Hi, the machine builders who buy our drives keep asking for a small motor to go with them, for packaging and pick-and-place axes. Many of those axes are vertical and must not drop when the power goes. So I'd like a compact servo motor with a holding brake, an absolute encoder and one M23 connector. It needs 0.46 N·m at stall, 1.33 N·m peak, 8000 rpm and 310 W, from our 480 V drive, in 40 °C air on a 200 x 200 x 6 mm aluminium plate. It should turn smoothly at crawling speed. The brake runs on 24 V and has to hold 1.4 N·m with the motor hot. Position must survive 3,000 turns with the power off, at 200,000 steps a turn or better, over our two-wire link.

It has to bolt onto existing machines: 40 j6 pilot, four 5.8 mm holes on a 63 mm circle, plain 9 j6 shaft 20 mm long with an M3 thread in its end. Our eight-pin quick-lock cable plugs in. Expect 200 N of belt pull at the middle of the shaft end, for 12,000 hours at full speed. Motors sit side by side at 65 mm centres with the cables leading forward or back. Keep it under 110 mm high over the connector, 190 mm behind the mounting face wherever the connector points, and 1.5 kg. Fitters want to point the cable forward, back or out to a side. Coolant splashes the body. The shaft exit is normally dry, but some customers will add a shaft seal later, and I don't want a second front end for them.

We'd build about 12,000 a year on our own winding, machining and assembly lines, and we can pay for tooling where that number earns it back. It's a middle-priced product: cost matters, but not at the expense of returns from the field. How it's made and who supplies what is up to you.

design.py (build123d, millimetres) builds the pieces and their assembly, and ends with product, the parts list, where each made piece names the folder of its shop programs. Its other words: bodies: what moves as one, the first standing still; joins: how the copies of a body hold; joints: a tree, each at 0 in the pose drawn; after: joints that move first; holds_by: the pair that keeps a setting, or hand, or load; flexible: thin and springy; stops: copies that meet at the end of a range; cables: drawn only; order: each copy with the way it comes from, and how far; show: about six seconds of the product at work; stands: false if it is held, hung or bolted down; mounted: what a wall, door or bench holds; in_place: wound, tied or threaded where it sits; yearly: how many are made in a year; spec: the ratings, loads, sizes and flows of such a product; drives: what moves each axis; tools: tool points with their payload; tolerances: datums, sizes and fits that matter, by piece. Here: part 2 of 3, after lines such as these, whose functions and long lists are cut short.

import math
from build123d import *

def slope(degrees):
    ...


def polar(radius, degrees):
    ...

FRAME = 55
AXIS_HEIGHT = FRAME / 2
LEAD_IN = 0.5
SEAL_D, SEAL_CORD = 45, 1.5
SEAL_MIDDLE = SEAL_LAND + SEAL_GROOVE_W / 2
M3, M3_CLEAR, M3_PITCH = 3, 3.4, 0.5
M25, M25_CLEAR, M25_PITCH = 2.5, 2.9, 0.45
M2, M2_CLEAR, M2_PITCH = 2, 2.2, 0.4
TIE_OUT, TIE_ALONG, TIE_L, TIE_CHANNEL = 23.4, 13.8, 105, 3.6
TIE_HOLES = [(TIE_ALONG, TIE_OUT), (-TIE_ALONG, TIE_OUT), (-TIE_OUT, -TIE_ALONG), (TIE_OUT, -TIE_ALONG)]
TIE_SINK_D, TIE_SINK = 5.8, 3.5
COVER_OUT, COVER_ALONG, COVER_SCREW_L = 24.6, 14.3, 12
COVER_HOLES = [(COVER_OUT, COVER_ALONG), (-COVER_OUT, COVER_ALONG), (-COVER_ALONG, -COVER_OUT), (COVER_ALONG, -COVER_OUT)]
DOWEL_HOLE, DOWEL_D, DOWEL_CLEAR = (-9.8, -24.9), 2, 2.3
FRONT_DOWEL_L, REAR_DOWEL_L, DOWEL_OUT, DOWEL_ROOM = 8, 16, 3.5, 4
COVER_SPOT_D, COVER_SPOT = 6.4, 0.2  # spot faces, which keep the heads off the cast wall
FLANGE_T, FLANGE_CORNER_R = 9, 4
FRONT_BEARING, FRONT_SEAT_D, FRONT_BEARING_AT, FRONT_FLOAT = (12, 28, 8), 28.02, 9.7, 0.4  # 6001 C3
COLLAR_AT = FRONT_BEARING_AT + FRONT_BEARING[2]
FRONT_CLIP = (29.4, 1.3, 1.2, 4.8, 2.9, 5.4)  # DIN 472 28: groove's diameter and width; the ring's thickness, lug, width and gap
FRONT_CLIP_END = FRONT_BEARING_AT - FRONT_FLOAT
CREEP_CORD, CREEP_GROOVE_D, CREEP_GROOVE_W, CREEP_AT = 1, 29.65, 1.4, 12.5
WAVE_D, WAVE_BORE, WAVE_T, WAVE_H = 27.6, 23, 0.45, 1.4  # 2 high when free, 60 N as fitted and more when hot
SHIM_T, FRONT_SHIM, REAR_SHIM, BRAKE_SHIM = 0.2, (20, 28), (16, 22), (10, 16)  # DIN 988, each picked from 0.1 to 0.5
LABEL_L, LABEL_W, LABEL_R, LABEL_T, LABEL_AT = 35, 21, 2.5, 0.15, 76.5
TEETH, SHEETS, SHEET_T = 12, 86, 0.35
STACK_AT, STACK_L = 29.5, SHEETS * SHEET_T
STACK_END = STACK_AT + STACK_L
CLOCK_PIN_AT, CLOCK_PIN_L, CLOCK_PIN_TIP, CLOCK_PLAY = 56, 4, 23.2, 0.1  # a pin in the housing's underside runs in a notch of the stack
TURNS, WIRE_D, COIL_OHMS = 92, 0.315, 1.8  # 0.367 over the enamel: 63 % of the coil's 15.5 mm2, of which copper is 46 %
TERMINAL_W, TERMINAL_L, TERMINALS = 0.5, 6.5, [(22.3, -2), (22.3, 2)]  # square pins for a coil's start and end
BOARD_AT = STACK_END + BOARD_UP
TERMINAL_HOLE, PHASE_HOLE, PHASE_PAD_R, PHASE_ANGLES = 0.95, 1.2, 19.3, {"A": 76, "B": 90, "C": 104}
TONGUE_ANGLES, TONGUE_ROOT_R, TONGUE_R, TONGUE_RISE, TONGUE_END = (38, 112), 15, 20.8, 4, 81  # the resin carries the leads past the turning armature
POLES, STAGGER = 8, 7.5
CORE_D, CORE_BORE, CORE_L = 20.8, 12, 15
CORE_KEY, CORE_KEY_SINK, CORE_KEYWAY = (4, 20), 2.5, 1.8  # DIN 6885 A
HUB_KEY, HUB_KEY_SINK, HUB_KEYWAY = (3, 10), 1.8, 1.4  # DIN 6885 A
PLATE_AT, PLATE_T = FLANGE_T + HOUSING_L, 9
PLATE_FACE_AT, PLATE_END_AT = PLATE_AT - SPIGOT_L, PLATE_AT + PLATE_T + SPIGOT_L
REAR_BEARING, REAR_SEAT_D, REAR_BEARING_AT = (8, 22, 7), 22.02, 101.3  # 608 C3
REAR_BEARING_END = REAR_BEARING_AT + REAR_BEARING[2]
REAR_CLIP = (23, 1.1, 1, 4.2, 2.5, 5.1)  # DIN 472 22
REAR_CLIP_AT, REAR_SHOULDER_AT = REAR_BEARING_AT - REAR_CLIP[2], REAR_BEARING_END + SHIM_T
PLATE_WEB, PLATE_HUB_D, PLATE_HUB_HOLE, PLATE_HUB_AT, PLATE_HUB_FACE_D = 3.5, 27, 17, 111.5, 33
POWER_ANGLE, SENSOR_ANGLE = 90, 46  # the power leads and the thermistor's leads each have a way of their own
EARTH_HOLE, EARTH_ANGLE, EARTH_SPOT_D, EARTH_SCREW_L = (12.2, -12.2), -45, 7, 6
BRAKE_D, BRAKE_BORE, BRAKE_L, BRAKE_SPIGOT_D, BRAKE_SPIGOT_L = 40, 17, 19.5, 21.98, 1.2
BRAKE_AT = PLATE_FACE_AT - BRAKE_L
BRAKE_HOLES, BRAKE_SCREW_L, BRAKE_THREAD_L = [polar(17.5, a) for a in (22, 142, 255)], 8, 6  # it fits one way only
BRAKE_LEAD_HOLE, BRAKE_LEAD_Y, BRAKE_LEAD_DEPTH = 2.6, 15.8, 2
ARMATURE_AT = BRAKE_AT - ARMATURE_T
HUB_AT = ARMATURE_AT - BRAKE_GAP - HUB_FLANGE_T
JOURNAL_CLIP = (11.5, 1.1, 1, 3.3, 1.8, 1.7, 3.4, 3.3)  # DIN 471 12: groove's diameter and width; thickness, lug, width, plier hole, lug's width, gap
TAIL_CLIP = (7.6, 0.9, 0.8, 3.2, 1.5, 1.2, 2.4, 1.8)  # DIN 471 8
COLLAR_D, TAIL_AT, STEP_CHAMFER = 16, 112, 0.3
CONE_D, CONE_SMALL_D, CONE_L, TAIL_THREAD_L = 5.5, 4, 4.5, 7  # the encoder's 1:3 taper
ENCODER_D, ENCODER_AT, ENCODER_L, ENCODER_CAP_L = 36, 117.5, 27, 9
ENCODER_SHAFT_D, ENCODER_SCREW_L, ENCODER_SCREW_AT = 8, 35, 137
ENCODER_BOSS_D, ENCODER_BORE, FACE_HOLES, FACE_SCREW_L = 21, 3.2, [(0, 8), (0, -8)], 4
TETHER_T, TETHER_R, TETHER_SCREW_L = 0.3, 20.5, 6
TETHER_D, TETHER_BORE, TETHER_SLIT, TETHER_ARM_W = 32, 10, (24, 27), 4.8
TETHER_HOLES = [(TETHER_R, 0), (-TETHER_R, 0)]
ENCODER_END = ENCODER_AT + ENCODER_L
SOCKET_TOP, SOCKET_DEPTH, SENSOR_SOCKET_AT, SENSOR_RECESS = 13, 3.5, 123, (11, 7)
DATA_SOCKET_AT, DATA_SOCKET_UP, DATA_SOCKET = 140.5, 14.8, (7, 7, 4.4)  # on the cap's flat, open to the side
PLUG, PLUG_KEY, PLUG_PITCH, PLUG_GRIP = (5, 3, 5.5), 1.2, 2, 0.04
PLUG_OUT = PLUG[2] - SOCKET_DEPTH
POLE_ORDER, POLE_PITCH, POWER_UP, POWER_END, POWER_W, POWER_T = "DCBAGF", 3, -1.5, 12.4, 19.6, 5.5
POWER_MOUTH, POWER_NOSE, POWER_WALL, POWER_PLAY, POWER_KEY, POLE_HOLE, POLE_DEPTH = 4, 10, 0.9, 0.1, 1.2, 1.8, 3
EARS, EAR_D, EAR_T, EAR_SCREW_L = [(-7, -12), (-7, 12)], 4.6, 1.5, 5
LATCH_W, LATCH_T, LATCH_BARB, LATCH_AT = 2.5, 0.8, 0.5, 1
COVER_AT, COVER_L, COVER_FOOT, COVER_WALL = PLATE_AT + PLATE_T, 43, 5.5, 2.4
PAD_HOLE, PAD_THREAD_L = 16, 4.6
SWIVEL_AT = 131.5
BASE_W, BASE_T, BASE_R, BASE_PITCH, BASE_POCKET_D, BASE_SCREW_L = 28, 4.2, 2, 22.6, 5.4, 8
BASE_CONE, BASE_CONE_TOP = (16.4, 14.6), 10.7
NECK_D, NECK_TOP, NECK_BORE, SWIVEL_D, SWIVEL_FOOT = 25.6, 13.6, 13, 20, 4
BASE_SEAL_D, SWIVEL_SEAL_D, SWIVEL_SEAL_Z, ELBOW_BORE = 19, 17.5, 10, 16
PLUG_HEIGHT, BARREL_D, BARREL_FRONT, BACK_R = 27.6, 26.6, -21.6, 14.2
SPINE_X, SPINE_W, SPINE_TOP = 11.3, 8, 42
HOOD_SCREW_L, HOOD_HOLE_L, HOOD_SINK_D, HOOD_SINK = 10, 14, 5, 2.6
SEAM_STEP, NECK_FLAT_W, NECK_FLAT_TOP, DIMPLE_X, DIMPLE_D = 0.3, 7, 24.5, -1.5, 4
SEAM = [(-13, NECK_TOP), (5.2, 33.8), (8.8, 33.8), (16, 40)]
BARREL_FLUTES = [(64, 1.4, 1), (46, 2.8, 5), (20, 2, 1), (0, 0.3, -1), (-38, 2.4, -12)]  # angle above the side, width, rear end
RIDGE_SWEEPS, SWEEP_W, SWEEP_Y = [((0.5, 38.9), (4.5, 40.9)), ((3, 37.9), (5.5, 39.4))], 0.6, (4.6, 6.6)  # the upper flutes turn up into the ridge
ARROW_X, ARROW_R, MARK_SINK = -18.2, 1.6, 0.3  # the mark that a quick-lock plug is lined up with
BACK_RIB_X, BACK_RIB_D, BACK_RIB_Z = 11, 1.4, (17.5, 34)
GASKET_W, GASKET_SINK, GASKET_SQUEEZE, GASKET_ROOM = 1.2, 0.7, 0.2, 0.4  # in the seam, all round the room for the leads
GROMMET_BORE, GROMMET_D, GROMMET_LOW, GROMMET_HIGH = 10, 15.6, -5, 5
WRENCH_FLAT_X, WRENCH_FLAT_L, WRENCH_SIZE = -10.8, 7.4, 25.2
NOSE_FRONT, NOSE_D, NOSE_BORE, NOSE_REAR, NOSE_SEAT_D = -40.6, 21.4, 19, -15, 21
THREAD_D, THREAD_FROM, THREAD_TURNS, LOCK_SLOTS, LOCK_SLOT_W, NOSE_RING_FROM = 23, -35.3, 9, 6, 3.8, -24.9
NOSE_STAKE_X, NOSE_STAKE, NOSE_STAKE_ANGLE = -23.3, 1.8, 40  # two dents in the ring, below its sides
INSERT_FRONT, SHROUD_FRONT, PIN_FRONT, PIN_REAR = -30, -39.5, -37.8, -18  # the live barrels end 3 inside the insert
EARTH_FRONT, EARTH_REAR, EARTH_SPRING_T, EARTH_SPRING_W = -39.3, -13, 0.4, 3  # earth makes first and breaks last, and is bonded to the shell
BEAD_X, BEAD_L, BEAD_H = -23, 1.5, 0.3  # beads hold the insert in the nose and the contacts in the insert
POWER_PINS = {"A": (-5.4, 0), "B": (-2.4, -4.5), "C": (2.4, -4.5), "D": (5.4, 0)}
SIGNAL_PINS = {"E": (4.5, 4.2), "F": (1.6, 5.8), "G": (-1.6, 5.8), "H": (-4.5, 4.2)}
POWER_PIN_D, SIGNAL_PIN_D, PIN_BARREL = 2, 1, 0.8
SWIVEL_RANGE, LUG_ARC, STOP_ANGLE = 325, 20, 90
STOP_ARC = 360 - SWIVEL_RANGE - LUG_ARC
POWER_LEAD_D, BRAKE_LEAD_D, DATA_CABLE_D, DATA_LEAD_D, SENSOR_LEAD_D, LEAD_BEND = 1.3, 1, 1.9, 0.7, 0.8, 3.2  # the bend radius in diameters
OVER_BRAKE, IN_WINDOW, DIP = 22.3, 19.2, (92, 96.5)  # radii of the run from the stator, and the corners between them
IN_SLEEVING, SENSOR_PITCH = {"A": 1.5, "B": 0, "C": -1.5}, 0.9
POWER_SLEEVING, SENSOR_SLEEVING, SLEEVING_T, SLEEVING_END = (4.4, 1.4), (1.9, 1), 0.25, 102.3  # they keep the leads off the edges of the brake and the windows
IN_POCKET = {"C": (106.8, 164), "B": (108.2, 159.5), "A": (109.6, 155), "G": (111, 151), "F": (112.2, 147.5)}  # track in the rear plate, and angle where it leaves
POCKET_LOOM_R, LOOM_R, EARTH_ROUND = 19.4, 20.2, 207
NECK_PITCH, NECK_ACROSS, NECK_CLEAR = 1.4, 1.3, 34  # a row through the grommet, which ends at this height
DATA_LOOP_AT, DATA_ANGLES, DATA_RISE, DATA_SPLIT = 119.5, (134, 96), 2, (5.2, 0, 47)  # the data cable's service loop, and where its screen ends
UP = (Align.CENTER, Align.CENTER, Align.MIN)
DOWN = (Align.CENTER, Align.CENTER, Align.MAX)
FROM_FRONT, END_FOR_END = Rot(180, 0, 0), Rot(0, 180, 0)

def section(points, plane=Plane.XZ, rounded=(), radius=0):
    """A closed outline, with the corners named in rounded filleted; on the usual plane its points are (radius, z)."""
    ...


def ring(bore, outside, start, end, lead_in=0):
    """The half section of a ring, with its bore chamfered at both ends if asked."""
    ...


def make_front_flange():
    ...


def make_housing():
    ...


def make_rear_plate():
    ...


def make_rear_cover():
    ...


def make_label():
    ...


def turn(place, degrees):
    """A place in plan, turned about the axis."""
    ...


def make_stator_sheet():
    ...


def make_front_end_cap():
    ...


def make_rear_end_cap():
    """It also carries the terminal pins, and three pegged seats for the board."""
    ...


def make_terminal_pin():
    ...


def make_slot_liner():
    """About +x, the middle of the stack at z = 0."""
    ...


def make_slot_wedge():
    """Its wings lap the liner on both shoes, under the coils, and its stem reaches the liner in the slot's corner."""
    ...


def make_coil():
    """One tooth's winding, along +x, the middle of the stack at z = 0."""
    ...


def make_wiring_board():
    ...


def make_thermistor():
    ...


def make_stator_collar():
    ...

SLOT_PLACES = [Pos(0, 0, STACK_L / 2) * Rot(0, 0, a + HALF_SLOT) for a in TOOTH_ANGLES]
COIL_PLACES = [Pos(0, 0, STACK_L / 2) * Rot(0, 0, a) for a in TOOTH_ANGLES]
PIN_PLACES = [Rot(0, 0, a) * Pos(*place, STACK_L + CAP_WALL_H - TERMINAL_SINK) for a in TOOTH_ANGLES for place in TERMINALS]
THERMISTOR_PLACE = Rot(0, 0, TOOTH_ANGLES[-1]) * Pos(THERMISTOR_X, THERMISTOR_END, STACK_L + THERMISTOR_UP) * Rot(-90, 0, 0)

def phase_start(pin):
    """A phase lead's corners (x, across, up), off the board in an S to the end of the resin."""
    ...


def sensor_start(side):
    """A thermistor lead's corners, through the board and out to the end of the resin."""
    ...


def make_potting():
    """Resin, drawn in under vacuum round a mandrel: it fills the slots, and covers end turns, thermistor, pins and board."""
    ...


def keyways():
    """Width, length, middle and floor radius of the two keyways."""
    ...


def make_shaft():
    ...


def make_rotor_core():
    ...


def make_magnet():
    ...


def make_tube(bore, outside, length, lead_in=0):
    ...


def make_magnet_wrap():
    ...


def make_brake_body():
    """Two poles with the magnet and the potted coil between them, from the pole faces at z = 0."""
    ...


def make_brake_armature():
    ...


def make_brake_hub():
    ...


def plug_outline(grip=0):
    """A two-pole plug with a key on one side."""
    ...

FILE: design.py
# The floors of the sockets for the thermistor and the data cable
SENSOR_SOCKET = Plane((*polar(SOCKET_TOP - SOCKET_DEPTH, SENSOR_ANGLE), SENSOR_SOCKET_AT - ENCODER_AT), x_dir=(*polar(1, SENSOR_ANGLE - 90), 0), z_dir=(*polar(1, SENSOR_ANGLE), 0))
DATA_FLOOR = Plane((SOCKET_DEPTH, DATA_SOCKET_UP, DATA_SOCKET_AT - ENCODER_AT), x_dir=(0, 0, 1), z_dir=(-1, 0, 0))
EAR_HOLES = [(x, y + POWER_UP) for x, y in EARS]


def make_encoder_body():
    r, cap, bore = ENCODER_D / 2, ENCODER_L - ENCODER_CAP_L, ENCODER_SHAFT_D / 2 + 0.05
    boss = PLATE_END_AT + TETHER_T - ENCODER_AT
    with BuildPart() as body:
        revolve(section([(bore, boss), (ENCODER_BOSS_D / 2, boss), (ENCODER_BOSS_D / 2, 0), (r - LEAD_IN, 0), (r, LEAD_IN), (r, cap), (r - LEAD_IN, cap), (r - LEAD_IN, ENCODER_L - 1),
                         (r - LEAD_IN - 1, ENCODER_L), (bore, ENCODER_L)]), Axis.Z)
        with Locations((0, SOCKET_TOP, cap)):
            Box(ENCODER_D, r, ENCODER_CAP_L, align=(Align.CENTER, Align.MIN, Align.MIN), mode=Mode.SUBTRACT)
        with Locations((0, SOCKET_TOP, DATA_SOCKET_AT - ENCODER_AT)):
            Box(DATA_SOCKET[0], DATA_SOCKET[2], DATA_SOCKET[1], align=(Align.MIN, Align.MIN, Align.CENTER))
        with Locations(SENSOR_SOCKET.offset(SOCKET_DEPTH)):
            Box(*SENSOR_RECESS, r, align=UP, mode=Mode.SUBTRACT)
        for floor in (SENSOR_SOCKET, DATA_FLOOR):
            extrude(floor * plug_outline(), amount=SOCKET_DEPTH, mode=Mode.SUBTRACT)
        with Locations(*[(x, y, boss) for x, y in FACE_HOLES]):
            Cylinder(M2 / 2, FACE_SCREW_L + 1, align=UP, mode=Mode.SUBTRACT)
        with Locations(*[(x, y, ENCODER_L) for x, y in EAR_HOLES]):
            Cylinder(M2 / 2, EAR_SCREW_L, align=DOWN, mode=Mode.SUBTRACT)
    return body.part


def make_encoder_shaft():
    """From the mouth of the rotor's taper at z = 0."""
    grow, r, end = (CONE_D - CONE_SMALL_D) / CONE_L / 2, ENCODER_SHAFT_D / 2, ENCODER_SCREW_AT - TAIL_AT
    tip, root, bore = LEAD_IN - CONE_L, 3, ENCODER_BORE / 2
    with BuildPart() as shaft:
        revolve(section([(bore, tip), (CONE_D / 2 + grow * tip, tip), (CONE_D / 2 + grow * root, root), (r, root), (r, end), (bore, end)]), Axis.Z)
    return shaft.part


def make_encoder_tether():
    """The spring plate that keeps the encoder from turning and lets it follow the shaft."""
    with BuildPart() as tether:
        with BuildSketch():
            Circle(TETHER_D / 2)
            SlotCenterToCenter(2 * TETHER_R, TETHER_ARM_W)
            with BuildSketch(mode=Mode.SUBTRACT):
                Circle(TETHER_SLIT[1] / 2)
                Circle(TETHER_SLIT[0] / 2, mode=Mode.SUBTRACT)
                Rectangle(TETHER_ARM_W, ENCODER_D, mode=Mode.SUBTRACT)
            Circle(TETHER_BORE / 2, mode=Mode.SUBTRACT)
            with Locations(*FACE_HOLES):
                Circle(M2_CLEAR / 2, mode=Mode.SUBTRACT)
            with Locations(*TETHER_HOLES):
                Circle(M25_CLEAR / 2, mode=Mode.SUBTRACT)
        extrude(amount=TETHER_T)
    return tether.part


def make_encoder_plug():
    with BuildPart() as plug:
        extrude(plug_outline(PLUG_GRIP), amount=PLUG[2])
    return plug.part


def pole(pin):
    """Where that lead's pole lies in the row."""
    return (POLE_ORDER.index(pin) - (len(POLE_ORDER) - 1) / 2) * POLE_PITCH


def power_nose(play=0):
    """The plug's nose, seen from its end; one corner is cut off as a key."""
    with BuildSketch(Plane((POWER_MOUTH, 0, POWER_T / 2), x_dir=(0, 1, 0), z_dir=(1, 0, 0))) as nose:
        Rectangle(POWER_W - 2 * (POWER_WALL - play), POWER_T - 2 * (POWER_WALL - play))
        chamfer(nose.vertices().group_by(Axis.X)[-1].sort_by(Axis.Y)[-1], POWER_KEY)
    return nose.sketch


def pole_holes(side):
    """Where the six leads go in, at one end of the pair."""
    with BuildPart(mode=Mode.PRIVATE) as holes:
        with Locations(*[Plane((side * POWER_END, pole(pin), POWER_T / 2), z_dir=(side, 0, 0)) for pin in POLE_ORDER]):
            Cylinder(POLE_HOLE / 2, POLE_DEPTH, align=DOWN)
    return holes.solids()


def make_power_socket():
    edge = POWER_W / 2
    with BuildPart() as socket:
        with Locations((-POWER_END, 0)):
            Box(POWER_END + POWER_MOUTH, POWER_W, POWER_T, align=(Align.MIN, Align.CENTER, Align.MIN))
        with BuildSketch():
            with Locations((EARS[0][0], 0)):
                SlotCenterToCenter(math.dist(*EARS), EAR_D, rotation=90)
            with Locations(*EARS):
                Circle(M2_CLEAR / 2, mode=Mode.SUBTRACT)
        extrude(amount=EAR_T)
        ramp = [(LATCH_AT, edge), (POWER_MOUTH - LEAD_IN, edge), (LATCH_AT, edge + LATCH_BARB + POWER_PLAY)]
        extrude(section(ramp, Plane.XY.offset(POWER_T / 2)), amount=LATCH_W / 2, both=True)
        extrude(power_nose(POWER_PLAY), amount=-POWER_NOSE - POWER_PLAY, mode=Mode.SUBTRACT)
        add(pole_holes(-1), mode=Mode.SUBTRACT)
    return socket.part


def make_power_plug():
    edge, hook = POWER_W / 2, LATCH_AT - POWER_PLAY
    under, tip = edge + LATCH_BARB + 2 * POWER_PLAY, hook - 2
    latch = [(POWER_END, edge), (POWER_END, under + LATCH_T), (tip, under + LATCH_T), (tip, under), (hook, edge + POWER_PLAY), (hook, under),
             (POWER_END - 1, under), (POWER_END - 1, edge)]
    with BuildPart() as plug:
        with Locations((POWER_END, 0)):
            Box(POWER_END - POWER_MOUTH, POWER_W, POWER_T, align=(Align.MAX, Align.CENTER, Align.MIN))
        extrude(power_nose(), amount=-POWER_NOSE)
        chamfer(plug.faces().sort_by(Axis.X)[0].edges(), STEP_CHAMFER)
        extrude(section(latch, Plane.XY.offset(POWER_T / 2)), amount=LATCH_W / 2, both=True)
        add(pole_holes(1), mode=Mode.SUBTRACT)
    return plug.part


# ---------------------------------------------------------------- Connector

def base_holes():
    return [(x * BASE_PITCH / 2, y * BASE_PITCH / 2) for x, y in ((1, 1), (-1, 1), (-1, -1), (1, -1))]


def sector(inner, outer, low, high, middle, arc):
    with BuildPart(mode=Mode.PRIVATE) as tooth:
        revolve(Rot(0, 0, middle - arc / 2) * ring(2 * inner, 2 * outer, low, high), Axis.Z, arc)
    return tooth.part


def make_connector_base():
    neck, pilot, seat = NECK_D / 2, PAD_HOLE / 2 - 0.05, SWIVEL_D / 2 + 0.03
    with BuildPart() as base:
        revolve(section([(0, 0), (BASE_W, 0), (BASE_W, BASE_T), (BASE_CONE[0], BASE_T), (BASE_CONE[1], BASE_CONE_TOP), (neck, BASE_CONE_TOP),
                         (neck, NECK_TOP - 0.3), (neck - 0.3, NECK_TOP), (0, NECK_TOP)]), Axis.Z)
        with BuildSketch():
            RectangleRounded(BASE_W, BASE_W, BASE_R)
        extrude(amount=NECK_TOP, mode=Mode.INTERSECT)
        with Locations(*base_holes()):
            Cylinder(M25_CLEAR / 2, BASE_T, align=UP, mode=Mode.SUBTRACT)
            with Locations((0, 0, BASE_T)):
                Cylinder(BASE_POCKET_D / 2, NECK_TOP, align=UP, mode=Mode.SUBTRACT)
        # swivel stop, pilot, seal groove and swivel seat
        add(sector(neck - 1, BASE_W / 2, BASE_CONE_TOP, NECK_TOP - 0.4, STOP_ANGLE, STOP_ARC))
        revolve(section([(0, 0), (pilot, 0), (pilot, -1.5), (pilot - LEAD_IN, -2), (0, -2)]), Axis.Z)
        revolve(ring(BASE_SEAL_D - 0.5, BASE_SEAL_D + 3.5, 0, 1.15), Axis.Z, mode=Mode.SUBTRACT)
        revolve(section([(0, -2), (NECK_BORE / 2, -2), (NECK_BORE / 2, SWIVEL_FOOT - 0.1), (seat + 0.7, SWIVEL_FOOT - 0.1), (seat + 0.7, SWIVEL_FOOT + 1.55),
                         (seat, SWIVEL_FOOT + 1.55), (seat, NECK_TOP), (0, NECK_TOP)]), Axis.Z, mode=Mode.SUBTRACT)
    return base.part


def along_plug(x):
    """Square to the plug's axis, with x across and y up."""
    return Plane((x, 0, PLUG_HEIGHT), x_dir=(0, 1, 0), z_dir=(1, 0, 0))


def lead_room(more=0):
    """The room for the leads in elbow and hood, or that much more all round."""
    with BuildPart(mode=Mode.PRIVATE) as room:
        Cylinder(ELBOW_BORE / 2 + more, PLUG_HEIGHT + ELBOW_BORE / 2 + more, align=UP)
        with BuildSketch(along_plug(BARREL_FRONT)):
            Circle(NOSE_SEAT_D / 2 + more)
        extrude(amount=more - BARREL_FRONT - 2)
    return room.part


def seam_band(width, proud=0):
    """A band that wide round the room for the leads, sunk into the elbow's side of the seam."""
    shifted = lambda by: [(x + by / math.sqrt(2), z - by / math.sqrt(2)) for x, z in SEAM]
    with BuildPart(mode=Mode.PRIVATE) as band:
        extrude(section(shifted(GASKET_SINK) + shifted(-proud)[::-1]), amount=BARREL_D, both=True)
        add(lead_room(width), mode=Mode.INTERSECT)
    return band.part


def make_hood_gasket():
    with BuildPart() as gasket:
        add(seam_band(GASKET_W, GASKET_SQUEEZE))
        add(lead_room(), mode=Mode.SUBTRACT)
    return gasket.part


def make_grommet():
    """It lines the base's bore and the hole in the cover's pad."""
    bore, waist, r, low, high = GROMMET_BORE / 2, NECK_BORE / 2, GROMMET_D / 2, -2, SWIVEL_FOOT - 0.1
    mouths = [(bore, GROMMET_LOW), (bore, GROMMET_HIGH)]
    with BuildPart() as grommet:
        revolve(section([mouths[0], (r, GROMMET_LOW), (r, low), (waist, low), (waist, high), (r, high), (r, GROMMET_HIGH), mouths[1]], rounded=mouths, radius=1), Axis.Z)
    return grommet.part


def angled_shell(barrel_d, side):
    """The right-angle housing on one side of its stepped seam: 1 the hood, -1 the elbow."""
    top, far = PLUG_HEIGHT + barrel_d / 2, 50
    with BuildPart(mode=Mode.PRIVATE) as shell:
        with BuildSketch(along_plug(BARREL_FRONT)):
            Circle(barrel_d / 2)
        extrude(amount=SPINE_X + SPINE_W - BARREL_FRONT)
        chamfer(shell.edges().group_by(Axis.X)[0], 0.4)
        # the ridge that rises to the closing screw
        ridge = ((BARREL_FRONT + 0.6, 2, top + 0.05, 5, top - 2), (SPINE_X + SPINE_W, 5, SPINE_TOP + 0.6, 10.5, top - 9))
        loft([section([(-foot, low), (foot, low), (flat, high), (-flat, high)], Plane.YZ.offset(x)) for x, flat, high, foot, low in ridge], ruled=True)
        with BuildSketch():
            Circle(BACK_R - (BARREL_D - barrel_d) / 2)
            Rectangle(far, far, align=(Align.MAX, Align.CENTER))
        extrude(amount=SPINE_TOP, mode=Mode.INTERSECT)
        with BuildSketch(Plane.XY.offset(NECK_TOP + 0.1)):
            with Locations((SPINE_X - SPINE_W / 4, 0)):
                SlotCenterToCenter(SPINE_W / 2, SPINE_W)
        extrude(amount=SPINE_TOP - NECK_TOP - 0.1)
        revolve(section([(0, NECK_TOP), (NECK_D / 2 - 0.3, NECK_TOP), (NECK_D / 2, NECK_TOP + 0.3), (NECK_D / 2, PLUG_HEIGHT), (0, PLUG_HEIGHT)]), Axis.Z)
        add(lead_room(), mode=Mode.SUBTRACT)
        edge = [(SEAM[0][0], 0), *SEAM, (far, SEAM[-1][1])]
        rest = [(far, far), (-far, far), (-far, 0)] if side > 0 else [(far, 0)]
        extrude(section(edge + rest), amount=far, both=True, mode=Mode.INTERSECT)
    return shell.part


def make_connector_elbow():
    r, bore = SWIVEL_D / 2, ELBOW_BORE / 2
    groove, low, high = SWIVEL_SEAL_D / 2 + 0.1, SWIVEL_SEAL_Z - 1, SWIVEL_SEAL_Z + 1
    with BuildPart() as elbow:
        add(angled_shell(BARREL_D - 2 * SEAM_STEP, -1))
        with Locations(*[(BACK_RIB_X, side * math.sqrt((BACK_R - 2 * SEAM_STEP) ** 2 - BACK_RIB_X**2), BACK_RIB_Z[0]) for side in (1, -1)]):
            Cylinder(BACK_RIB_D / 2, BACK_RIB_Z[1] - BACK_RIB_Z[0], align=UP)
        add(seam_band(GASKET_W + GASKET_ROOM, GASKET_SINK), mode=Mode.SUBTRACT)
        add(sector(NECK_D / 2 + 0.2, SPINE_X + SPINE_W / 2 - 0.3, BASE_CONE_TOP + 0.3, NECK_TOP + 1, 0, LUG_ARC))  # meets the stop on the base
        # the spigot that turns in the base, with its retaining rim and seal groove
        revolve(section([(bore, SWIVEL_FOOT), (r + 0.6, SWIVEL_FOOT), (r + 0.6, SWIVEL_FOOT + 1.5), (r, SWIVEL_FOOT + 1.5), (r, low), (groove, low),
                         (groove, high), (r, high), (r, NECK_TOP), (bore, NECK_TOP)]), Axis.Z)
        with Locations((SPINE_X, 0, SPINE_TOP)):
            Cylinder(M25 / 2, HOOD_HOLE_L, align=DOWN, mode=Mode.SUBTRACT)
        for side in (1, -1):  # a round-topped flat on each side of the neck
            with BuildSketch(Plane((0, side * (WRENCH_SIZE / 2 - SEAM_STEP), 0), x_dir=(0, 0, 1), z_dir=(0, side, 0))):
                with Locations(((NECK_TOP + 1 + NECK_FLAT_TOP) / 2, 0)):
                    SlotOverall(NECK_FLAT_TOP - NECK_TOP - 1, NECK_FLAT_W)
            extrude(amount=1, mode=Mode.SUBTRACT)
    return elbow.part


def make_connector_hood():
    with BuildPart() as hood:
        add(angled_shell(BARREL_D, 1))
        for angle, width, end in BARREL_FLUTES:
            with BuildSketch(along_plug(BARREL_FRONT + 1.8)):
                for turn in (angle, 180 - angle):
                    with PolarLocations(BARREL_D / 2 + 0.6, 1, turn):
                        Rectangle(2, width)
            extrude(amount=end - BARREL_FRONT - 1.8, mode=Mode.SUBTRACT)
        with BuildSketch(Plane.XY.offset(NECK_TOP)):
            with Locations((WRENCH_FLAT_X, WRENCH_SIZE / 2 + 1), (WRENCH_FLAT_X, -WRENCH_SIZE / 2 - 1)):
                RectangleRounded(WRENCH_FLAT_L, 2, 0.9)
        extrude(amount=PLUG_HEIGHT - NECK_TOP + 4.5, mode=Mode.SUBTRACT)
        with Locations((SPINE_X, 0, SPINE_TOP)):
            Cylinder(HOOD_SINK_D / 2, HOOD_SINK, align=DOWN, mode=Mode.SUBTRACT)
            Cylinder(M25_CLEAR / 2, HOOD_HOLE_L, align=DOWN, mode=Mode.SUBTRACT)
        with Locations((DIMPLE_X, 0, SPINE_TOP)):
            Cylinder(DIMPLE_D / 2, 0.6, align=DOWN, mode=Mode.SUBTRACT)
        with BuildSketch(Plane.XY.offset(PLUG_HEIGHT + BARREL_D / 2 - MARK_SINK)):
            with Locations((ARROW_X, 0)):
                RegularPolygon(ARROW_R, 3, rotation=180)
        extrude(amount=2, mode=Mode.SUBTRACT)
        for side in (1, -1):
            for (start, end), y in zip(RIDGE_SWEEPS, SWEEP_Y):
                with BuildSketch(Plane.XZ.offset(side * y)):
                    SlotCenterPoint(((start[0] + end[0]) / 2, (start[1] + end[1]) / 2), end, SWEEP_W)
                extrude(amount=side * BARREL_D / 2, mode=Mode.SUBTRACT)
    return hood.part


def bead(d):
    return ring(0, d + 2 * BEAD_H, BEAD_X, BEAD_X + BEAD_L)


def make_connector_nose():
    """The plated sleeve, along z: an M23 x 1 thread, cut through by six slots for the quick lock."""
    r, crest, seat = NOSE_D / 2, THREAD_D / 2, NOSE_SEAT_D / 2
    thread = [p for k in range(THREAD_TURNS) for z in [THREAD_FROM + k] for p in ((r + 0.2, z + 0.1), (crest, z + 0.45), (crest, z + 0.55), (r + 0.2, z + 0.9))]
    with BuildPart() as nose:
        revolve(section([(NOSE_BORE / 2 + 0.3, NOSE_FRONT), (r - 0.4, NOSE_FRONT), (r, NOSE_FRONT + 0.4), (r, THREAD_FROM), *thread, (r, THREAD_FROM + THREAD_TURNS),
                         (r, NOSE_RING_FROM), (crest, NOSE_RING_FROM), (crest, BARREL_FRONT), (seat, BARREL_FRONT), (seat, NOSE_REAR),
                         (NOSE_BORE / 2, NOSE_REAR), (NOSE_BORE / 2, NOSE_FRONT + 0.3)]), Axis.Z)
        with BuildSketch(Plane.XY.offset(THREAD_FROM)):
            with PolarLocations(r + 1.05, LOCK_SLOTS):
                Rectangle(2, LOCK_SLOT_W)
        extrude(amount=THREAD_TURNS, mode=Mode.SUBTRACT)
        with BuildSketch(Plane.XY.offset(NOSE_STAKE_X)):
            for angle in (-NOSE_STAKE_ANGLE, 180 + NOSE_STAKE_ANGLE):
                with PolarLocations(crest, 1, angle):
                    Rectangle(2 * MARK_SINK, NOSE_STAKE)
        extrude(amount=NOSE_STAKE / 2, both=True, mode=Mode.SUBTRACT)
        revolve(bead(NOSE_BORE), Axis.Z, mode=Mode.SUBTRACT)
    return nose.part


def make_connector_insert():
    with BuildPart() as insert:
        revolve(section([(0, INSERT_FRONT), (NOSE_BORE / 2 - 0.8, INSERT_FRONT), (NOSE_BORE / 2 - 0.8, SHROUD_FRONT), (NOSE_BORE / 2, SHROUD_FRONT),
                         (NOSE_BORE / 2, NOSE_REAR), (0, NOSE_REAR)]), Axis.Z)
        revolve(bead(NOSE_BORE), Axis.Z)
        with Locations((0, -NOSE_BORE / 2 + 1.2, INSERT_FRONT)):
            Box(2, 1.6, INSERT_FRONT - SHROUD_FRONT, align=DOWN)  # the key that polarises the plug
        for pins, d in ((POWER_PINS, POWER_PIN_D), (SIGNAL_PINS, SIGNAL_PIN_D)):
            with Locations(*pins.values()):
                add(make_contact(d, rear=0), mode=Mode.SUBTRACT)
    return insert.part


def make_contact(d, front=PIN_FRONT, rear=PIN_REAR):
    r, barrel = d / 2, (d + PIN_BARREL) / 2
    with BuildPart(mode=Mode.PRIVATE) as pin:
        revolve(section([(0, front), (r / 2, front), (r, front + r), (r, INSERT_FRONT), (barrel, INSERT_FRONT), (barrel, rear), (0, rear)]), Axis.Z)
        revolve(bead(2 * barrel), Axis.Z)
    return pin.part


def make_earth_spring():
    """It grips the earth contact's barrel behind the insert, and its foot presses on the hood's bare bore."""
    (x, y), barrel, foot = POWER_PINS["D"], (POWER_PIN_D + PIN_BARREL) / 2, NOSE_SEAT_D / 2 + 0.04
    with BuildPart() as spring:
        with BuildSketch(Plane.XY.offset(NOSE_REAR)):
            with Locations((x, y)):
                Circle(barrel + 2 * EARTH_SPRING_T)
                Rectangle(foot - x, EARTH_SPRING_W, align=(Align.MIN, Align.CENTER))
                Circle(barrel - 0.02, mode=Mode.SUBTRACT)
            Circle(foot - EARTH_SPRING_T / 2, mode=Mode.INTERSECT)
        extrude(amount=EARTH_SPRING_T)
        add(sector(foot - EARTH_SPRING_T, foot, NOSE_REAR, NOSE_REAR + EARTH_SPRING_W, 0, math.degrees(EARTH_SPRING_W / foot)))
    return spring.part


# ---------------------------------------------------------------- Standard parts

CAP_HEADS = {M3: (5.5, 2.5), M25: (4.5, 2), M2: (3.8, 1.5)}  # ISO 4762: head and key
LUG_T, LUG_REACH, LUG_BARREL = 0.8, 11, 3.2  # DIN 46234 3-1


def make_cap_screw(d, length):
    head, key = CAP_HEADS[d]
    with BuildPart() as screw:
        Cylinder(head / 2, d, align=UP)
        chamfer(screw.edges().sort_by(Axis.Z)[-1], d / 10)
        Cylinder(d / 2, length, align=DOWN)
        chamfer(screw.edges().sort_by(Axis.Z)[0], 0.12 * d)
        with BuildSketch(Plane.XY.offset(d)):
            RegularPolygon(key / 2, 6, major_radius=False)
        extrude(amount=-0.55 * d, mode=Mode.SUBTRACT)
    return screw.part


def make_dowel(length):
    with BuildPart() as dowel:
        Cylinder(DOWEL_D / 2, length, align=UP)
        chamfer(dowel.edges().filter_by(GeomType.CIRCLE), 0.2)
    return dowel.part


def make_inner_ring(bore, outside, width):
    return make_tube(bore, bore + 0.32 * (outside - bore), width, 0.3)


def make_outer_ring(bore, outside, width):
    """With the balls and both seals."""
    lip, land, r = (bore + 0.32 * (outside - bore)) / 2 + 0.05, (outside - 0.25 * (outside - bore)) / 2, outside / 2
    with BuildPart() as outer:
        revolve(section([(lip, 0.3), (land, 0.3), (land, 0), (r - 0.3, 0), (r, 0.3), (r, width - 0.3), (r - 0.3, width), (land, width),
                         (land, width - 0.3), (lip, width - 0.3)]), Axis.Z)
    return outer.part


def make_o_ring(bore, cord=SEAL_CORD):
    with BuildPart() as o_ring:
        Torus((bore + cord) / 2, cord / 2)
    return o_ring.part


def make_key(width, length):
    with BuildPart() as key:
        with BuildSketch():
            SlotOverall(length, width)
        extrude(amount=width)
        chamfer(key.faces().sort_by(Axis.Z)[0].edges() + key.faces().sort_by(Axis.Z)[-1].edges(), 0.2)
    return key.part


def make_bore_circlip(groove, _, thickness, lug, width, gap):
    outer, hole = groove / 2, 2
    reach, across = outer - lug + hole, gap / 2 + hole
    turn = math.asin(across / reach)
    with BuildPart() as clip:
        with BuildSketch() as flat:
            Circle(outer + width)
            with Locations((0, -0.2 * width)):
                Circle(outer - 0.8 * width, mode=Mode.SUBTRACT)
            with Locations(Location((0, 0, 0), (0, 0, math.degrees(turn)))):
                with Locations((-gap / 4, -outer)):
                    Rectangle(2 * hole + gap / 2, 2 * lug)
            mirror(about=Plane.YZ)
            Circle(outer, mode=Mode.INTERSECT)
            Rectangle(gap, 2 * outer, align=(Align.CENTER, Align.MAX), mode=Mode.SUBTRACT)
            fillet(flat.vertices(), 0.2 * width)
            with Locations(*[(side * across, -reach * math.cos(turn)) for side in (-1, 1)]):
                Circle(hole / 2, mode=Mode.SUBTRACT)
        extrude(amount=thickness)
    return clip.part


def make_shaft_circlip(groove, _, thickness, lug, width, hole, wide, gap):
    inner, across = groove / 2, (gap + wide) / 2
    with BuildPart() as clip:
        with BuildSketch() as flat:
            with Locations((0, 0.2 * width)):
                Circle(inner + 0.8 * width)
            with Locations((-across, -0.6 * inner), (across, -0.6 * inner)):
                Rectangle(wide, inner + lug, align=(Align.CENTER, Align.MAX))
            Circle(inner + lug, mode=Mode.INTERSECT)
            Circle(inner, mode=Mode.SUBTRACT)
            Rectangle(gap, inner + 2 * lug, align=(Align.CENTER, Align.MAX), mode=Mode.SUBTRACT)
            fillet(flat.vertices(), 0.15 * width)
            down = math.sqrt((inner + lug - hole) ** 2 - across**2)
            with Locations((-across, -down), (across, -down)):
                Circle(hole / 2, mode=Mode.SUBTRACT)
        extrude(amount=thickness)
    return clip.part


def make_wave_washer():
    wave = (WAVE_H - WAVE_T) / 2
    rims = [Edge.make_spline([(*polar(d / 2, a), wave + wave * math.cos(math.radians(3 * a))) for a in range(0, 360, 10)], periodic=True) for d in (WAVE_BORE, WAVE_D)]
    with BuildPart() as washer:
        extrude(Face.make_surface_from_curves(*rims), amount=WAVE_T, dir=(0, 0, 1))
    return washer.part


def make_earth_lug():
    with BuildPart() as lug:
        with BuildSketch():
            Circle(3)
            Rectangle(2.4, LUG_REACH - 4, align=(Align.CENTER, Align.MIN))
            Circle(1.6, mode=Mode.SUBTRACT)
        extrude(amount=LUG_T)
        with BuildSketch(Plane((0, LUG_REACH, LUG_BARREL / 2 + 0.1), x_dir=(1, 0, 0), z_dir=(0, -1, 0))):
            Circle(LUG_BARREL / 2)
        extrude(amount=5)
    return lug.part


PAST_BRAKE = [(TONGUE_END, OVER_BRAKE), (DIP[0], OVER_BRAKE), (DIP[1], IN_WINDOW), (SLEEVING_END, IN_WINDOW)]  # (x, radius)

def make_sleeving(wide, high, d):
    """Round sleeving, lying flat over leads of that diameter; +x points away from the shaft."""
    with BuildPart() as sleeving:
        with BuildLine():
            FilletPolyline(*[(r, 0, x - TONGUE_END) for x, r in PAST_BRAKE], radius=LEAD_BEND * d)
        with BuildSketch():
            with Locations((OVER_BRAKE, 0)):
                SlotOverall(wide + 2 * SLEEVING_T, high + 2 * SLEEVING_T, rotation=90)
                SlotOverall(wide, high, rotation=90, mode=Mode.SUBTRACT)
        sweep()
    return sleeving.part


SPRING_WASHER_OD = 6.2  # outer diameter, greatest
SPRING_WASHER_S = 0.8  # thickness, pressed flat
SPRING_WASHER_B = 1.3  # width of the section


def make_spring_washer_washer():
    with BuildPart() as washer:
        Cylinder(SPRING_WASHER_OD / 2, SPRING_WASHER_S, align=(Align.CENTER, Align.CENTER, Align.MIN))
        Cylinder(SPRING_WASHER_OD / 2 - SPRING_WASHER_B, 3 * SPRING_WASHER_S, mode=Mode.SUBTRACT)
        with Locations(Location((SPRING_WASHER_OD / 2, 0, SPRING_WASHER_S / 2), (30, 0, 0))):  # the slanting split
            Box(SPRING_WASHER_OD / 2, 0.12 * SPRING_WASHER_B + 0.1, 4 * SPRING_WASHER_S, mode=Mode.SUBTRACT)
    return washer.part


# ---------------------------------------------------------------- Assembly

def at(x, across=0, up=0):
    """The place of a piece that lies along the shaft, x behind the mounting face."""
    return Location(Plane((x, across, AXIS_HEIGHT + up), x_dir=(0, 1, 0), z_dir=(1, 0, 0)))


def point(x, across=0, up=0):
    return [x, across, AXIS_HEIGHT + up]


ON_PAD = Pos(SWIVEL_AT, 0, FRAME)
IN_NOSE = ON_PAD * Location(along_plug(0))
CORE_PLACES = [at(STACK_AT), at(STACK_AT + 2 * CORE_L) * END_FOR_END]
KEY_PLACES = [at(0) * Location(Plane((0, floor, middle), x_dir=(0, 0, 1), z_dir=(0, 1, 0))) for _, _, middle, floor in keyways()]

if __name__ == "__main__":
    sheet, coil, magnet, core = make_stator_sheet(), make_coil(), make_magnet(), make_rotor_core()
    liner, wedge, terminal, seal, plug = make_slot_liner(), make_slot_wedge(), make_terminal_pin(), make_o_ring(SEAL_D), make_encoder_plug()
    tie_screw, cover_screw, brake_screw = make_cap_screw(M3, TIE_L), make_cap_screw(M3, COVER_SCREW_L), make_cap_screw(M25, BRAKE_SCREW_L)
    tether_screw, face_screw, base_screw = make_cap_screw(M25, TETHER_SCREW_L), make_cap_screw(M2, FACE_SCREW_L), make_cap_screw(M25, BASE_SCREW_L)
    ear_screw, power_pin, signal_pin = make_cap_screw(M2, EAR_SCREW_L), make_contact(POWER_PIN_D), make_contact(SIGNAL_PIN_D)
    assembly = Compound(children=[
        at(0) * make_front_flange(),  # Front flange-1
        at(FLANGE_T) * make_housing(),  # Housing-1
        at(PLATE_AT) * make_rear_plate(),  # Rear plate-1
        at(COVER_AT) * make_rear_cover(),  # Rear cover-1
        Pos(LABEL_AT, 0, FRAME) * make_label(),  # Label-1
        *[at(x) * seal for x in (FLANGE_T + SEAL_MIDDLE, PLATE_AT - SEAL_MIDDLE, COVER_AT + SEAL_MIDDLE)],  # Frame O-ring
        at(FLANGE_T + DOWEL_OUT - FRONT_DOWEL_L, *DOWEL_HOLE) * make_dowel(FRONT_DOWEL_L),  # Front dowel-1
        at(PLATE_AT - DOWEL_OUT, *DOWEL_HOLE) * make_dowel(REAR_DOWEL_L),  # Rear dowel-1
        *[at(TIE_SINK, *place) * FROM_FRONT * tie_screw for place in TIE_HOLES],  # Tie screw
        *[at(COVER_AT + COVER_FOOT - COVER_SPOT, *place) * cover_screw for place in COVER_HOLES],  # Cover screw
        *[at(STACK_AT + k * SHEET_T) * sheet for k in range(SHEETS)],  # Stator sheet
        at(CLOCK_PIN_AT, 0, -CLOCK_PIN_TIP) * Rot(90, 0, 0) * make_dowel(CLOCK_PIN_L),  # Stator pin-1
        at(STACK_AT) * END_FOR_END * make_front_end_cap(),  # Front end cap-1
        at(STACK_END) * make_rear_end_cap(),  # Rear end cap-1
        *[at(STACK_AT) * place * terminal for place in PIN_PLACES],  # Terminal pin
        *[at(STACK_AT) * place * liner for place in SLOT_PLACES],  # Slot liner
        *[at(STACK_AT) * place * coil for place in COIL_PLACES],  # Stator coil
        *[at(STACK_AT) * place * wedge for place in SLOT_PLACES],  # Slot wedge
        at(STACK_AT) * THERMISTOR_PLACE * make_thermistor(),  # Thermistor-1
        at(BOARD_AT) * make_wiring_board(),  # Wiring board-1
        at(STACK_END) * make_stator_collar(),  # Stator collar-1
        at(STACK_AT) * make_potting(),  # Potting-1
        at(0) * make_shaft(),  # Shaft-1
        KEY_PLACES[0] * make_key(*CORE_KEY),  # Core key-1
        KEY_PLACES[1] * make_key(*HUB_KEY),  # Hub key-1
        *[place * core for place in CORE_PLACES],  # Rotor core
        *[place * Rot(0, 0, STAGGER / 2 + 360 / POLES * k) * magnet for place in CORE_PLACES for k in range(POLES)],  # Magnet
        at(STACK_AT) * make_magnet_wrap(),  # Magnet wrap-1
        at(FRONT_BEARING_AT) * make_inner_ring(*FRONT_BEARING),  # Front bearing inner-1
        at(FRONT_BEARING_AT) * make_outer_ring(*FRONT_BEARING),  # Front bearing outer-1
        at(CREEP_AT) * make_o_ring(FRONT_BEARING[1], CREEP_CORD),  # Bearing O-ring-1
        at(COLLAR_AT) * make_wave_washer(),  # Wave washer-1
        at(COLLAR_AT + WAVE_H) * make_tube(*FRONT_SHIM, SHIM_T),  # Front shim-1
        at(FRONT_CLIP_END - FRONT_CLIP[2]) * make_bore_circlip(*FRONT_CLIP),  # Bore circlip-1
        at(FRONT_BEARING_AT - JOURNAL_CLIP[2]) * make_shaft_circlip(*JOURNAL_CLIP),  # Shaft circlip-1
        at(REAR_BEARING_AT) * make_inner_ring(*REAR_BEARING),  # Rear bearing inner-1
        at(REAR_BEARING_AT) * make_outer_ring(*REAR_BEARING),  # Rear bearing outer-1
        at(REAR_BEARING_END) * make_tube(*REAR_SHIM, SHIM_T),  # Rear shim-1
        at(REAR_CLIP_AT) * make_bore_circlip(*REAR_CLIP),  # Rear bore circlip-1
        at(REAR_BEARING_END) * make_shaft_circlip(*TAIL_CLIP),  # Tail circlip-1
        at(BRAKE_AT) * make_brake_body(),  # Brake body-1
        at(ARMATURE_AT) * make_brake_armature(),  # Brake armature-1
        at(HUB_AT) * make_brake_hub(),  # Brake hub-1
        at(HUB_AT - SHIM_T) * make_tube(*BRAKE_SHIM, SHIM_T),  # Brake shim-1
        *[at(PLATE_FACE_AT + PLATE_WEB, *place) * brake_screw for place in BRAKE_HOLES],  # Brake screw
        at(PLATE_HUB_AT, *EARTH_HOLE) * Rot(0, 0, 90) * make_earth_lug(),  # Earth lug-1
        at(PLATE_HUB_AT + LUG_T, *EARTH_HOLE) * make_spring_washer_washer(),  # Earth washer-1
        at(PLATE_HUB_AT + LUG_T + SPRING_WASHER_S, *EARTH_HOLE) * make_cap_screw(M3, EARTH_SCREW_L),  # Earth screw-1
        at(TONGUE_END) * Rot(0, 0, POWER_ANGLE) * make_sleeving(*POWER_SLEEVING, POWER_LEAD_D),  # Lead sleeving-1
        at(TONGUE_END) * Rot(0, 0, SENSOR_ANGLE) * make_sleeving(*SENSOR_SLEEVING, SENSOR_LEAD_D),  # Sensor sleeving-1
        at(ENCODER_AT) * make_encoder_body(),  # Encoder body-1
        at(TAIL_AT) * make_encoder_shaft(),  # Encoder shaft-1
        at(PLATE_END_AT) * make_encoder_tether(),  # Encoder spring plate-1
        *[at(PLATE_END_AT, *place) * FROM_FRONT * face_screw for place in FACE_HOLES],  # Encoder face screw
        at(ENCODER_SCREW_AT) * make_cap_screw(M3, ENCODER_SCREW_L),  # Encoder screw-1
        *[at(PLATE_END_AT + TETHER_T, *place) * tether_screw for place in TETHER_HOLES],  # Spring plate screw
        *[at(ENCODER_AT) * Location(floor) * plug for floor in (SENSOR_SOCKET, DATA_FLOOR)],  # Encoder plug
        at(ENCODER_END, 0, POWER_UP) * make_power_socket(),  # Power socket-1
        at(ENCODER_END, 0, POWER_UP) * make_power_plug(),  # Power plug-1
        *[at(ENCODER_END + EAR_T, *place) * ear_screw for place in EAR_HOLES],  # Socket screw
        ON_PAD * make_grommet(),  # Grommet-1
        ON_PAD * Pos(0, 0, SEAL_CORD / 2 - 0.2) * make_o_ring(BASE_SEAL_D),  # Base O-ring-1
        ON_PAD * make_connector_base(),  # Connector base-1
        ON_PAD * Pos(0, 0, SWIVEL_SEAL_Z) * make_o_ring(SWIVEL_SEAL_D),  # Swivel ring-1
        ON_PAD * make_connector_elbow(),  # Connector elbow-1
        *[ON_PAD * Pos(*place, BASE_T) * base_screw for place in base_holes()],  # Base screw
        ON_PAD * make_hood_gasket(),  # Hood gasket-1
        ON_PAD * make_connector_hood(),  # Connector hood-1
        IN_NOSE * make_connector_nose(),  # Connector nose-1
        IN_NOSE * make_connector_insert(),  # Connector insert-1
        *[IN_NOSE * Pos(*POWER_PINS[pin]) * power_pin for pin in PHASE_ANGLES],  # Power contact
        IN_NOSE * Pos(*POWER_PINS["D"]) * make_contact(POWER_PIN_D, EARTH_FRONT, EARTH_REAR),  # Earth contact-1
        IN_NOSE * make_earth_spring(),  # Earth spring-1
        *[IN_NOSE * Pos(*place) * signal_pin for place in SIGNAL_PINS.values()],  # Signal contact
        ON_PAD * Pos(SPINE_X, 0, SPINE_TOP - HOOD_SINK) * make_cap_screw(M25, HOOD_SCREW_L),  # Hood screw-1
    ])


def copies(name, count):
    return [f"{name}-{k + 1}" for k in range(count)]


def thread(d, pitch, start, end):
    return {"male": False, "d": d, "pitch": pitch, "from": list(start), "to": list(end)}


def lead(d, colour, corners):
    """A lead in straight runs between corners (x, across, up), each bent round; above the neck it turns with the elbow."""
    way = [Vector(*point(*corner)) for corner in corners]
    runs = [(b - a).normalized() for a, b in zip(way, way[1:])]
    through = [(way[0], runs[0])]
    for corner, before, after in zip(way[1:], runs, runs[1:]):
        reach = max(LEAD_BEND * d * slope(before.get_angle(after) / 2), d / 2)
        through += [(corner - before * reach, before), (corner + after * reach, after)]
    through.append((way[-1], runs[-1]))
    return {"d": d, "finish": f"{colour} plastic",
            "through": [["elbow" if p.Z > FRAME + NECK_TOP else "frame", [round(v, 2) for v in p], [round(v, 3) for v in run]] for p, run in through]}


def around(start, end):
    """Corners on a way round the shaft, between two places (x, radius, angle)."""
    count = max(round(abs(end[2] - start[2]) / 24), 1)
    steps = [[a + (b - a) * k / count for a, b in zip(start, end)] for k in range(count + 1)]
    return [(x, *polar(r, angle)) for x, r, angle in steps]


def past_brake(aside, angle):
    """In the sleeving, from the resin through a window of the rear plate."""
    return [(x, *turn((r, aside), angle)) for x, r in PAST_BRAKE[1:3]]


def pole_angle(pin):
    return math.degrees(math.asin((POWER_UP + pole(pin)) / LOOM_R))


def at_pole(pin, side):
    """From the side of the encoder round its back edge into the socket (-1) or the plug (1)."""
    x, (across, up) = ENCODER_END + POWER_T / 2, polar(LOOM_R, pole_angle(pin))
    return [(x, side * across, up), (x, side * (POWER_END - POLE_DEPTH), up)]


def to_socket(pin, angle):
    """Out of the rear plate at that angle, and along the encoder."""
    return [*around((ENCODER_AT + 4, POCKET_LOOM_R, angle), (ENCODER_END - 4, LOOM_R, 180 - pole_angle(pin))), *at_pole(pin, -1)]


def through_pocket(pin, place):
    """From the window, round the hub of the rear plate and on to the socket."""
    (x, angle), start = IN_POCKET[pin], math.degrees(math.atan2(place[1], place[0]))
    return [*around((x, math.hypot(*place), start), (x, POCKET_LOOM_R, angle)), *to_socket(pin, angle)]


def to_contact(pin, behind, rear=PIN_REAR):
    """In the elbow, round the corner to the back of a contact."""
    across, above = {**POWER_PINS, **SIGNAL_PINS}[pin]
    return [(SWIVEL_AT + x, across, FRAME / 2 + PLUG_HEIGHT + above) for x in (behind, rear)]


def phase_lead(pin):
    place = (IN_SLEEVING[pin], IN_WINDOW)
    return lead(POWER_LEAD_D, COLOURS[pin], [*phase_start(pin)[:-1], *past_brake(-place[0], POWER_ANGLE), *through_pocket(pin, place)])


def brake_lead(pin, side):
    place = (side * (BRAKE_LEAD_D + 0.2) / 2, BRAKE_LEAD_Y)
    return lead(BRAKE_LEAD_D, COLOURS[pin], [(PLATE_FACE_AT - BRAKE_LEAD_DEPTH, *place), *through_pocket(pin, place)])


def earth_lead():
    x, (across, up) = PLATE_HUB_AT + LUG_BARREL / 2, EARTH_HOLE
    return lead(POWER_LEAD_D, COLOURS["D"], [(x, across - LUG_REACH, up), (x, -across / 2, up), (x, *polar(POCKET_LOOM_R, EARTH_ROUND)), *to_socket("D", EARTH_ROUND)])


def cover_lead(pin):
    """From its contact down through the grommet, and in a loose loop round the encoder to the plug."""
    behind = pole(pin) / POLE_PITCH * NECK_PITCH
    x, top = SWIVEL_AT + behind, math.degrees(math.acos(NECK_ACROSS / LOOM_R))
    return lead(BRAKE_LEAD_D if pin in SIGNAL_PINS else POWER_LEAD_D, COLOURS[pin],
                [*to_contact(pin, behind, EARTH_REAR if pin == "D" else PIN_REAR)[::-1], (x, NECK_ACROSS, NECK_CLEAR),
                 *around((x, LOOM_R, top), (x, LOOM_R, pole_angle(pin))), *at_pole(pin, 1)])


def data_cable():
    """Screened, from the encoder in a loop over its top and up through the grommet; in the elbow it parts into two cores and the screen's drain wire."""
    (out, back), (behind, across, up) = (polar(LOOM_R, a) for a in DATA_ANGLES), DATA_SPLIT
    rise, split = SWIVEL_AT + DATA_RISE, (SWIVEL_AT + behind, across, up)
    cable = lead(DATA_CABLE_D, "grey", [(DATA_SOCKET_AT, -PLUG_OUT, DATA_SOCKET_UP), (DATA_SOCKET_AT, out[0], DATA_SOCKET_UP), (DATA_LOOP_AT, *out), (DATA_LOOP_AT, *back),
                                       (rise, *back), (rise, back[0], NECK_CLEAR), (split[0], back[0], up - 5), split])
    foot = (NOSE_SEAT_D / 2 - 2, FRAME / 2 + PLUG_HEIGHT)
    drain = [split, (split[0], foot[0] / 2, up + 2), (SWIVEL_AT, foot[0] - 1.5, foot[1] - 2), (SWIVEL_AT + NOSE_REAR / 2, *foot), (SWIVEL_AT + NOSE_REAR + EARTH_SPRING_T, *foot)]
    return [cable, *(lead(DATA_LEAD_D, COLOURS[pin], [split, *to_contact(pin, behind)]) for pin in "EH"), lead(DATA_LEAD_D, "grey", drain)]


def thermistor_lead(side):
    aside = side * PLUG_PITCH / 2
    return lead(SENSOR_LEAD_D, "yellow", [*sensor_start(side)[:-1], *past_brake(side * SENSOR_PITCH / 2, SENSOR_ANGLE),
                                          (PLATE_AT + 2, *turn((IN_WINDOW, side * SENSOR_PITCH / 2), SENSOR_ANGLE)),
                                          *[(SENSOR_SOCKET_AT, *turn((r, aside), SENSOR_ANGLE)) for r in (IN_WINDOW, SOCKET_TOP + PLUG_OUT)]])


COLOURS = {"A": "brown", "B": "black", "C": "blue", "D": "green", "E": "white", "F": "red", "G": "black", "H": "blue"}
REAR, FRONT, RISE = (1, 0, 0), (-1, 0, 0), (0, 0, 1)
ENCODER = "absolute multi-turn optical encoder 36 mm, 18 + 12 bit, two-wire DSL, 7 to 12 V, taper shaft and spring plate"
SWIVEL = "rotatable right-angle flange housing for M23 receptacles, 325 degrees, 28 mm flange, with its seals, IP67"
RECEPTACLE = "M23 quick-lock receptacle head, 8 pins, 630 V, 4 x 30 A and 4 x 7 A, leading earth pin bonded to the shell"
BRAKE = "permanent-magnet holding brake 2 N m, 24 V 8 W, 40 x 25, 10000 rpm"
ARMATURE = "armature with hub and ring spring for a 2 N m permanent-magnet brake, bore 10, no backlash"
PAPER = {"material": "aramid paper", "finish": "#efe6cf plastic", "flexible": True}
SHAFT_AXIS = {"at": point(0), "axis": [1, 0, 0]}
ALL_SHEETS, COILS, MAGNETS = copies("Stator sheet", SHEETS), copies("Stator coil", TEETH), copies("Magnet", 2 * POLES)
CAPS, PINS, LINERS, WEDGES = ["Front end cap-1", "Rear end cap-1"], copies("Terminal pin", 2 * TEETH), copies("Slot liner", TEETH), copies("Slot wedge", TEETH)
HEAD = ["Connector hood-1", "Connector nose-1", "Connector insert-1", *copies("Power contact", 3), "Earth contact-1", "Earth spring-1", *copies("Signal contact", 4)]


def put(names, way, travel):
    return {"put": [names] if isinstance(names, str) else names, "from": list(way), "travel": travel}


product = {
    "name": "Kinetix VP servo motor",
    "yearly": 12000,
    "pieces": {
        "Front flange": {"folder": "front_flange", "material": "aluminium A380", "finish": "#26282e paint", "inside": "aluminium"},
        "Housing": {"folder": "housing", "material": "aluminium 6063-T6", "finish": "#26282e paint"},
        "Rear plate": {"folder": "rear_plate", "material": "aluminium A380", "finish": "#26282e paint"},
        "Rear cover": {"folder": "rear_cover", "material": "aluminium A380", "finish": "#26282e paint"},
        "Label": {"folder": "label", "material": "PET", "finish": "white plastic"},
        "Stator sheet": {"folder": "stator_sheet", "material": "electrical steel M270-35A", "finish": "grey steel"},
        "Front end cap": {"folder": "front_end_cap", "material": "PPS-GF40", "finish": "#b89a6a plastic"},
        "Rear end cap": {"folder": "rear_end_cap", "material": "PPS-GF40", "finish": "#b89a6a plastic"},
        "Wiring board": {"folder": "wiring_board", "material": "FR4", "finish": "green plastic"},
        "Shaft": {"folder": "shaft", "material": "alloy steel 42CrMo4", "finish": "bright steel"},
        "Rotor core": {"folder": "rotor_core", "material": "sintered steel", "finish": "grey steel"},
        "Stator coil": {"bought": f"enamelled copper wire {WIRE_D} mm, grade 2, class H, coil of {TURNS} turns, {COIL_OHMS} ohm", "material": "copper", "finish": "copper", "grams": 5.9},
        "Slot liner": {"bought": "slot liner, aramid laminate 0.2 mm, class H, 10 kV", **PAPER, "grams": 0.2},
        "Slot wedge": {"bought": "slot wedge and phase separator, folded aramid laminate 0.25 mm, class H", **PAPER, "grams": 0.2},
        "Stator collar": {"bought": "wound aramid tube 47.4 x 0.2, class H, 10 kV", **PAPER, "grams": 0.35},
        "Potting": {"bought": "filled epoxy potting resin, class H, 1 W/m K", "material": "epoxy", "finish": "#3a3028 plastic", "grams": 22},
        "Terminal pin": {"bought": f"tinned square coil terminal pin {TERMINAL_W} x {TERMINAL_L}", "material": "phosphor bronze", "finish": "tin", "grams": 0.014},
        "Thermistor": {"bought": "winding thermistor NTC 10k, 2 x 5, double sleeve and leads, reinforced insulation 4 kV", "material": "glass", "finish": "blue plastic", "grams": 0.1},
        "Brake body": {"bought": BRAKE, "material": "mild steel S235", "finish": "grey steel", "grams": 145,
                       "threads": [thread(M25, M25_PITCH, (*place, BRAKE_L), (*place, BRAKE_L - BRAKE_THREAD_L)) for place in BRAKE_HOLES]},
        "Brake armature": {"bought": ARMATURE, "material": "mild steel S235", "finish": "nitrided grey steel", "grams": 20},
        "Brake hub": {"bought": ARMATURE, "material": "steel C45", "finish": "bright steel", "grams": 23},
        "Magnet": {"bought": "arc magnet NdFeB N42SH, crowned, 7.6 x 2.3 x 15", "material": "NdFeB", "finish": "nickel", "grams": 1.6},
        "Magnet wrap": {"bought": "glass-fibre banding tape with epoxy, 0.3 mm", "material": "glass fibre", "finish": "#b9b27e plastic", "grams": 1.3},
        "Front bearing inner": {"bought": "BEARING 6001"},
        "Front bearing outer": {"bought": "BEARING 6001"},
        "Rear bearing inner": {"bought": "BEARING 608"},
        "Rear bearing outer": {"bought": "BEARING 608"},
        "Bore circlip": {"bought": "bore circlip DIN 472 28 x 1.2, groove 29.4 x 1.3", "material": "spring steel", "finish": "blackened spring steel", "grams": 1.8},
        "Shaft circlip": {"bought": "shaft circlip DIN 471 12 x 1, groove 11.5 x 1.1", "material": "spring steel", "finish": "blackened spring steel", "grams": 0.5},
        "Rear bore circlip": {"bought": "bore circlip DIN 472 22 x 1, groove 23 x 1.1", "material": "spring steel", "finish": "blackened spring steel", "grams": 1.1},
        "Tail circlip": {"bought": "shaft circlip DIN 471 8 x 0.8, groove 7.6 x 0.9", "material": "spring steel", "finish": "blackened spring steel", "grams": 0.2},
        "Wave washer": {"bought": "wave spring washer for bearing 6001, 27.6 x 23 x 0.45, 60 N", "material": "spring steel", "finish": "bright steel", "grams": 0.65, "flexible": True},
        "Front shim": {"bought": "shim ring DIN 988 20 x 28 x 0.2", "material": "steel DC01", "finish": "bright steel", "grams": 0.47},
        "Rear shim": {"bought": "shim ring DIN 988 16 x 22 x 0.2", "material": "steel DC01", "finish": "bright steel", "grams": 0.28},
        "Brake shim": {"bought": "shim ring DIN 988 10 x 16 x 0.2", "material": "steel DC01", "finish": "bright steel", "grams": 0.19},
        "Bearing O-ring": {"bought": f"ORING {FRONT_BEARING[1]}x{CREEP_CORD}", "material": "rubber FKM"},
        "Stator pin": {"bought": f"ISO2338 {DOWEL_D}x{CLOCK_PIN_L}"},
        "Core key": {"bought": "parallel key DIN6885 A 4 x 4 x 20, steel C45", "material": "steel C45", "finish": "bright steel", "grams": 2.4},
        "Hub key": {"bought": "parallel key DIN6885 A 3 x 3 x 10, steel C45", "material": "steel C45", "finish": "bright steel", "grams": 0.66},
        "Front dowel": {"bought": f"ISO2338 {DOWEL_D}x{FRONT_DOWEL_L}"},
        "Rear dowel": {"bought": f"ISO2338 {DOWEL_D}x{REAR_DOWEL_L}"},
        "Frame O-ring": {"bought": f"ORING {SEAL_D}x{SEAL_CORD}", "material": "rubber FKM"},
        "Base O-ring": {"bought": f"ORING {BASE_SEAL_D}x{SEAL_CORD}", "material": "rubber FKM"},
        "Tie screw": {"bought": f"socket-head motor tie screw M3 x {TIE_L}, class 12.9", "material": "alloy steel 42CrMo4", "finish": "blackened steel", "grams": 6.2,
                      "threads": [{**thread(M3, M3_PITCH, (0, 0, 18 - TIE_L), (0, 0, -TIE_L)), "male": True}]},
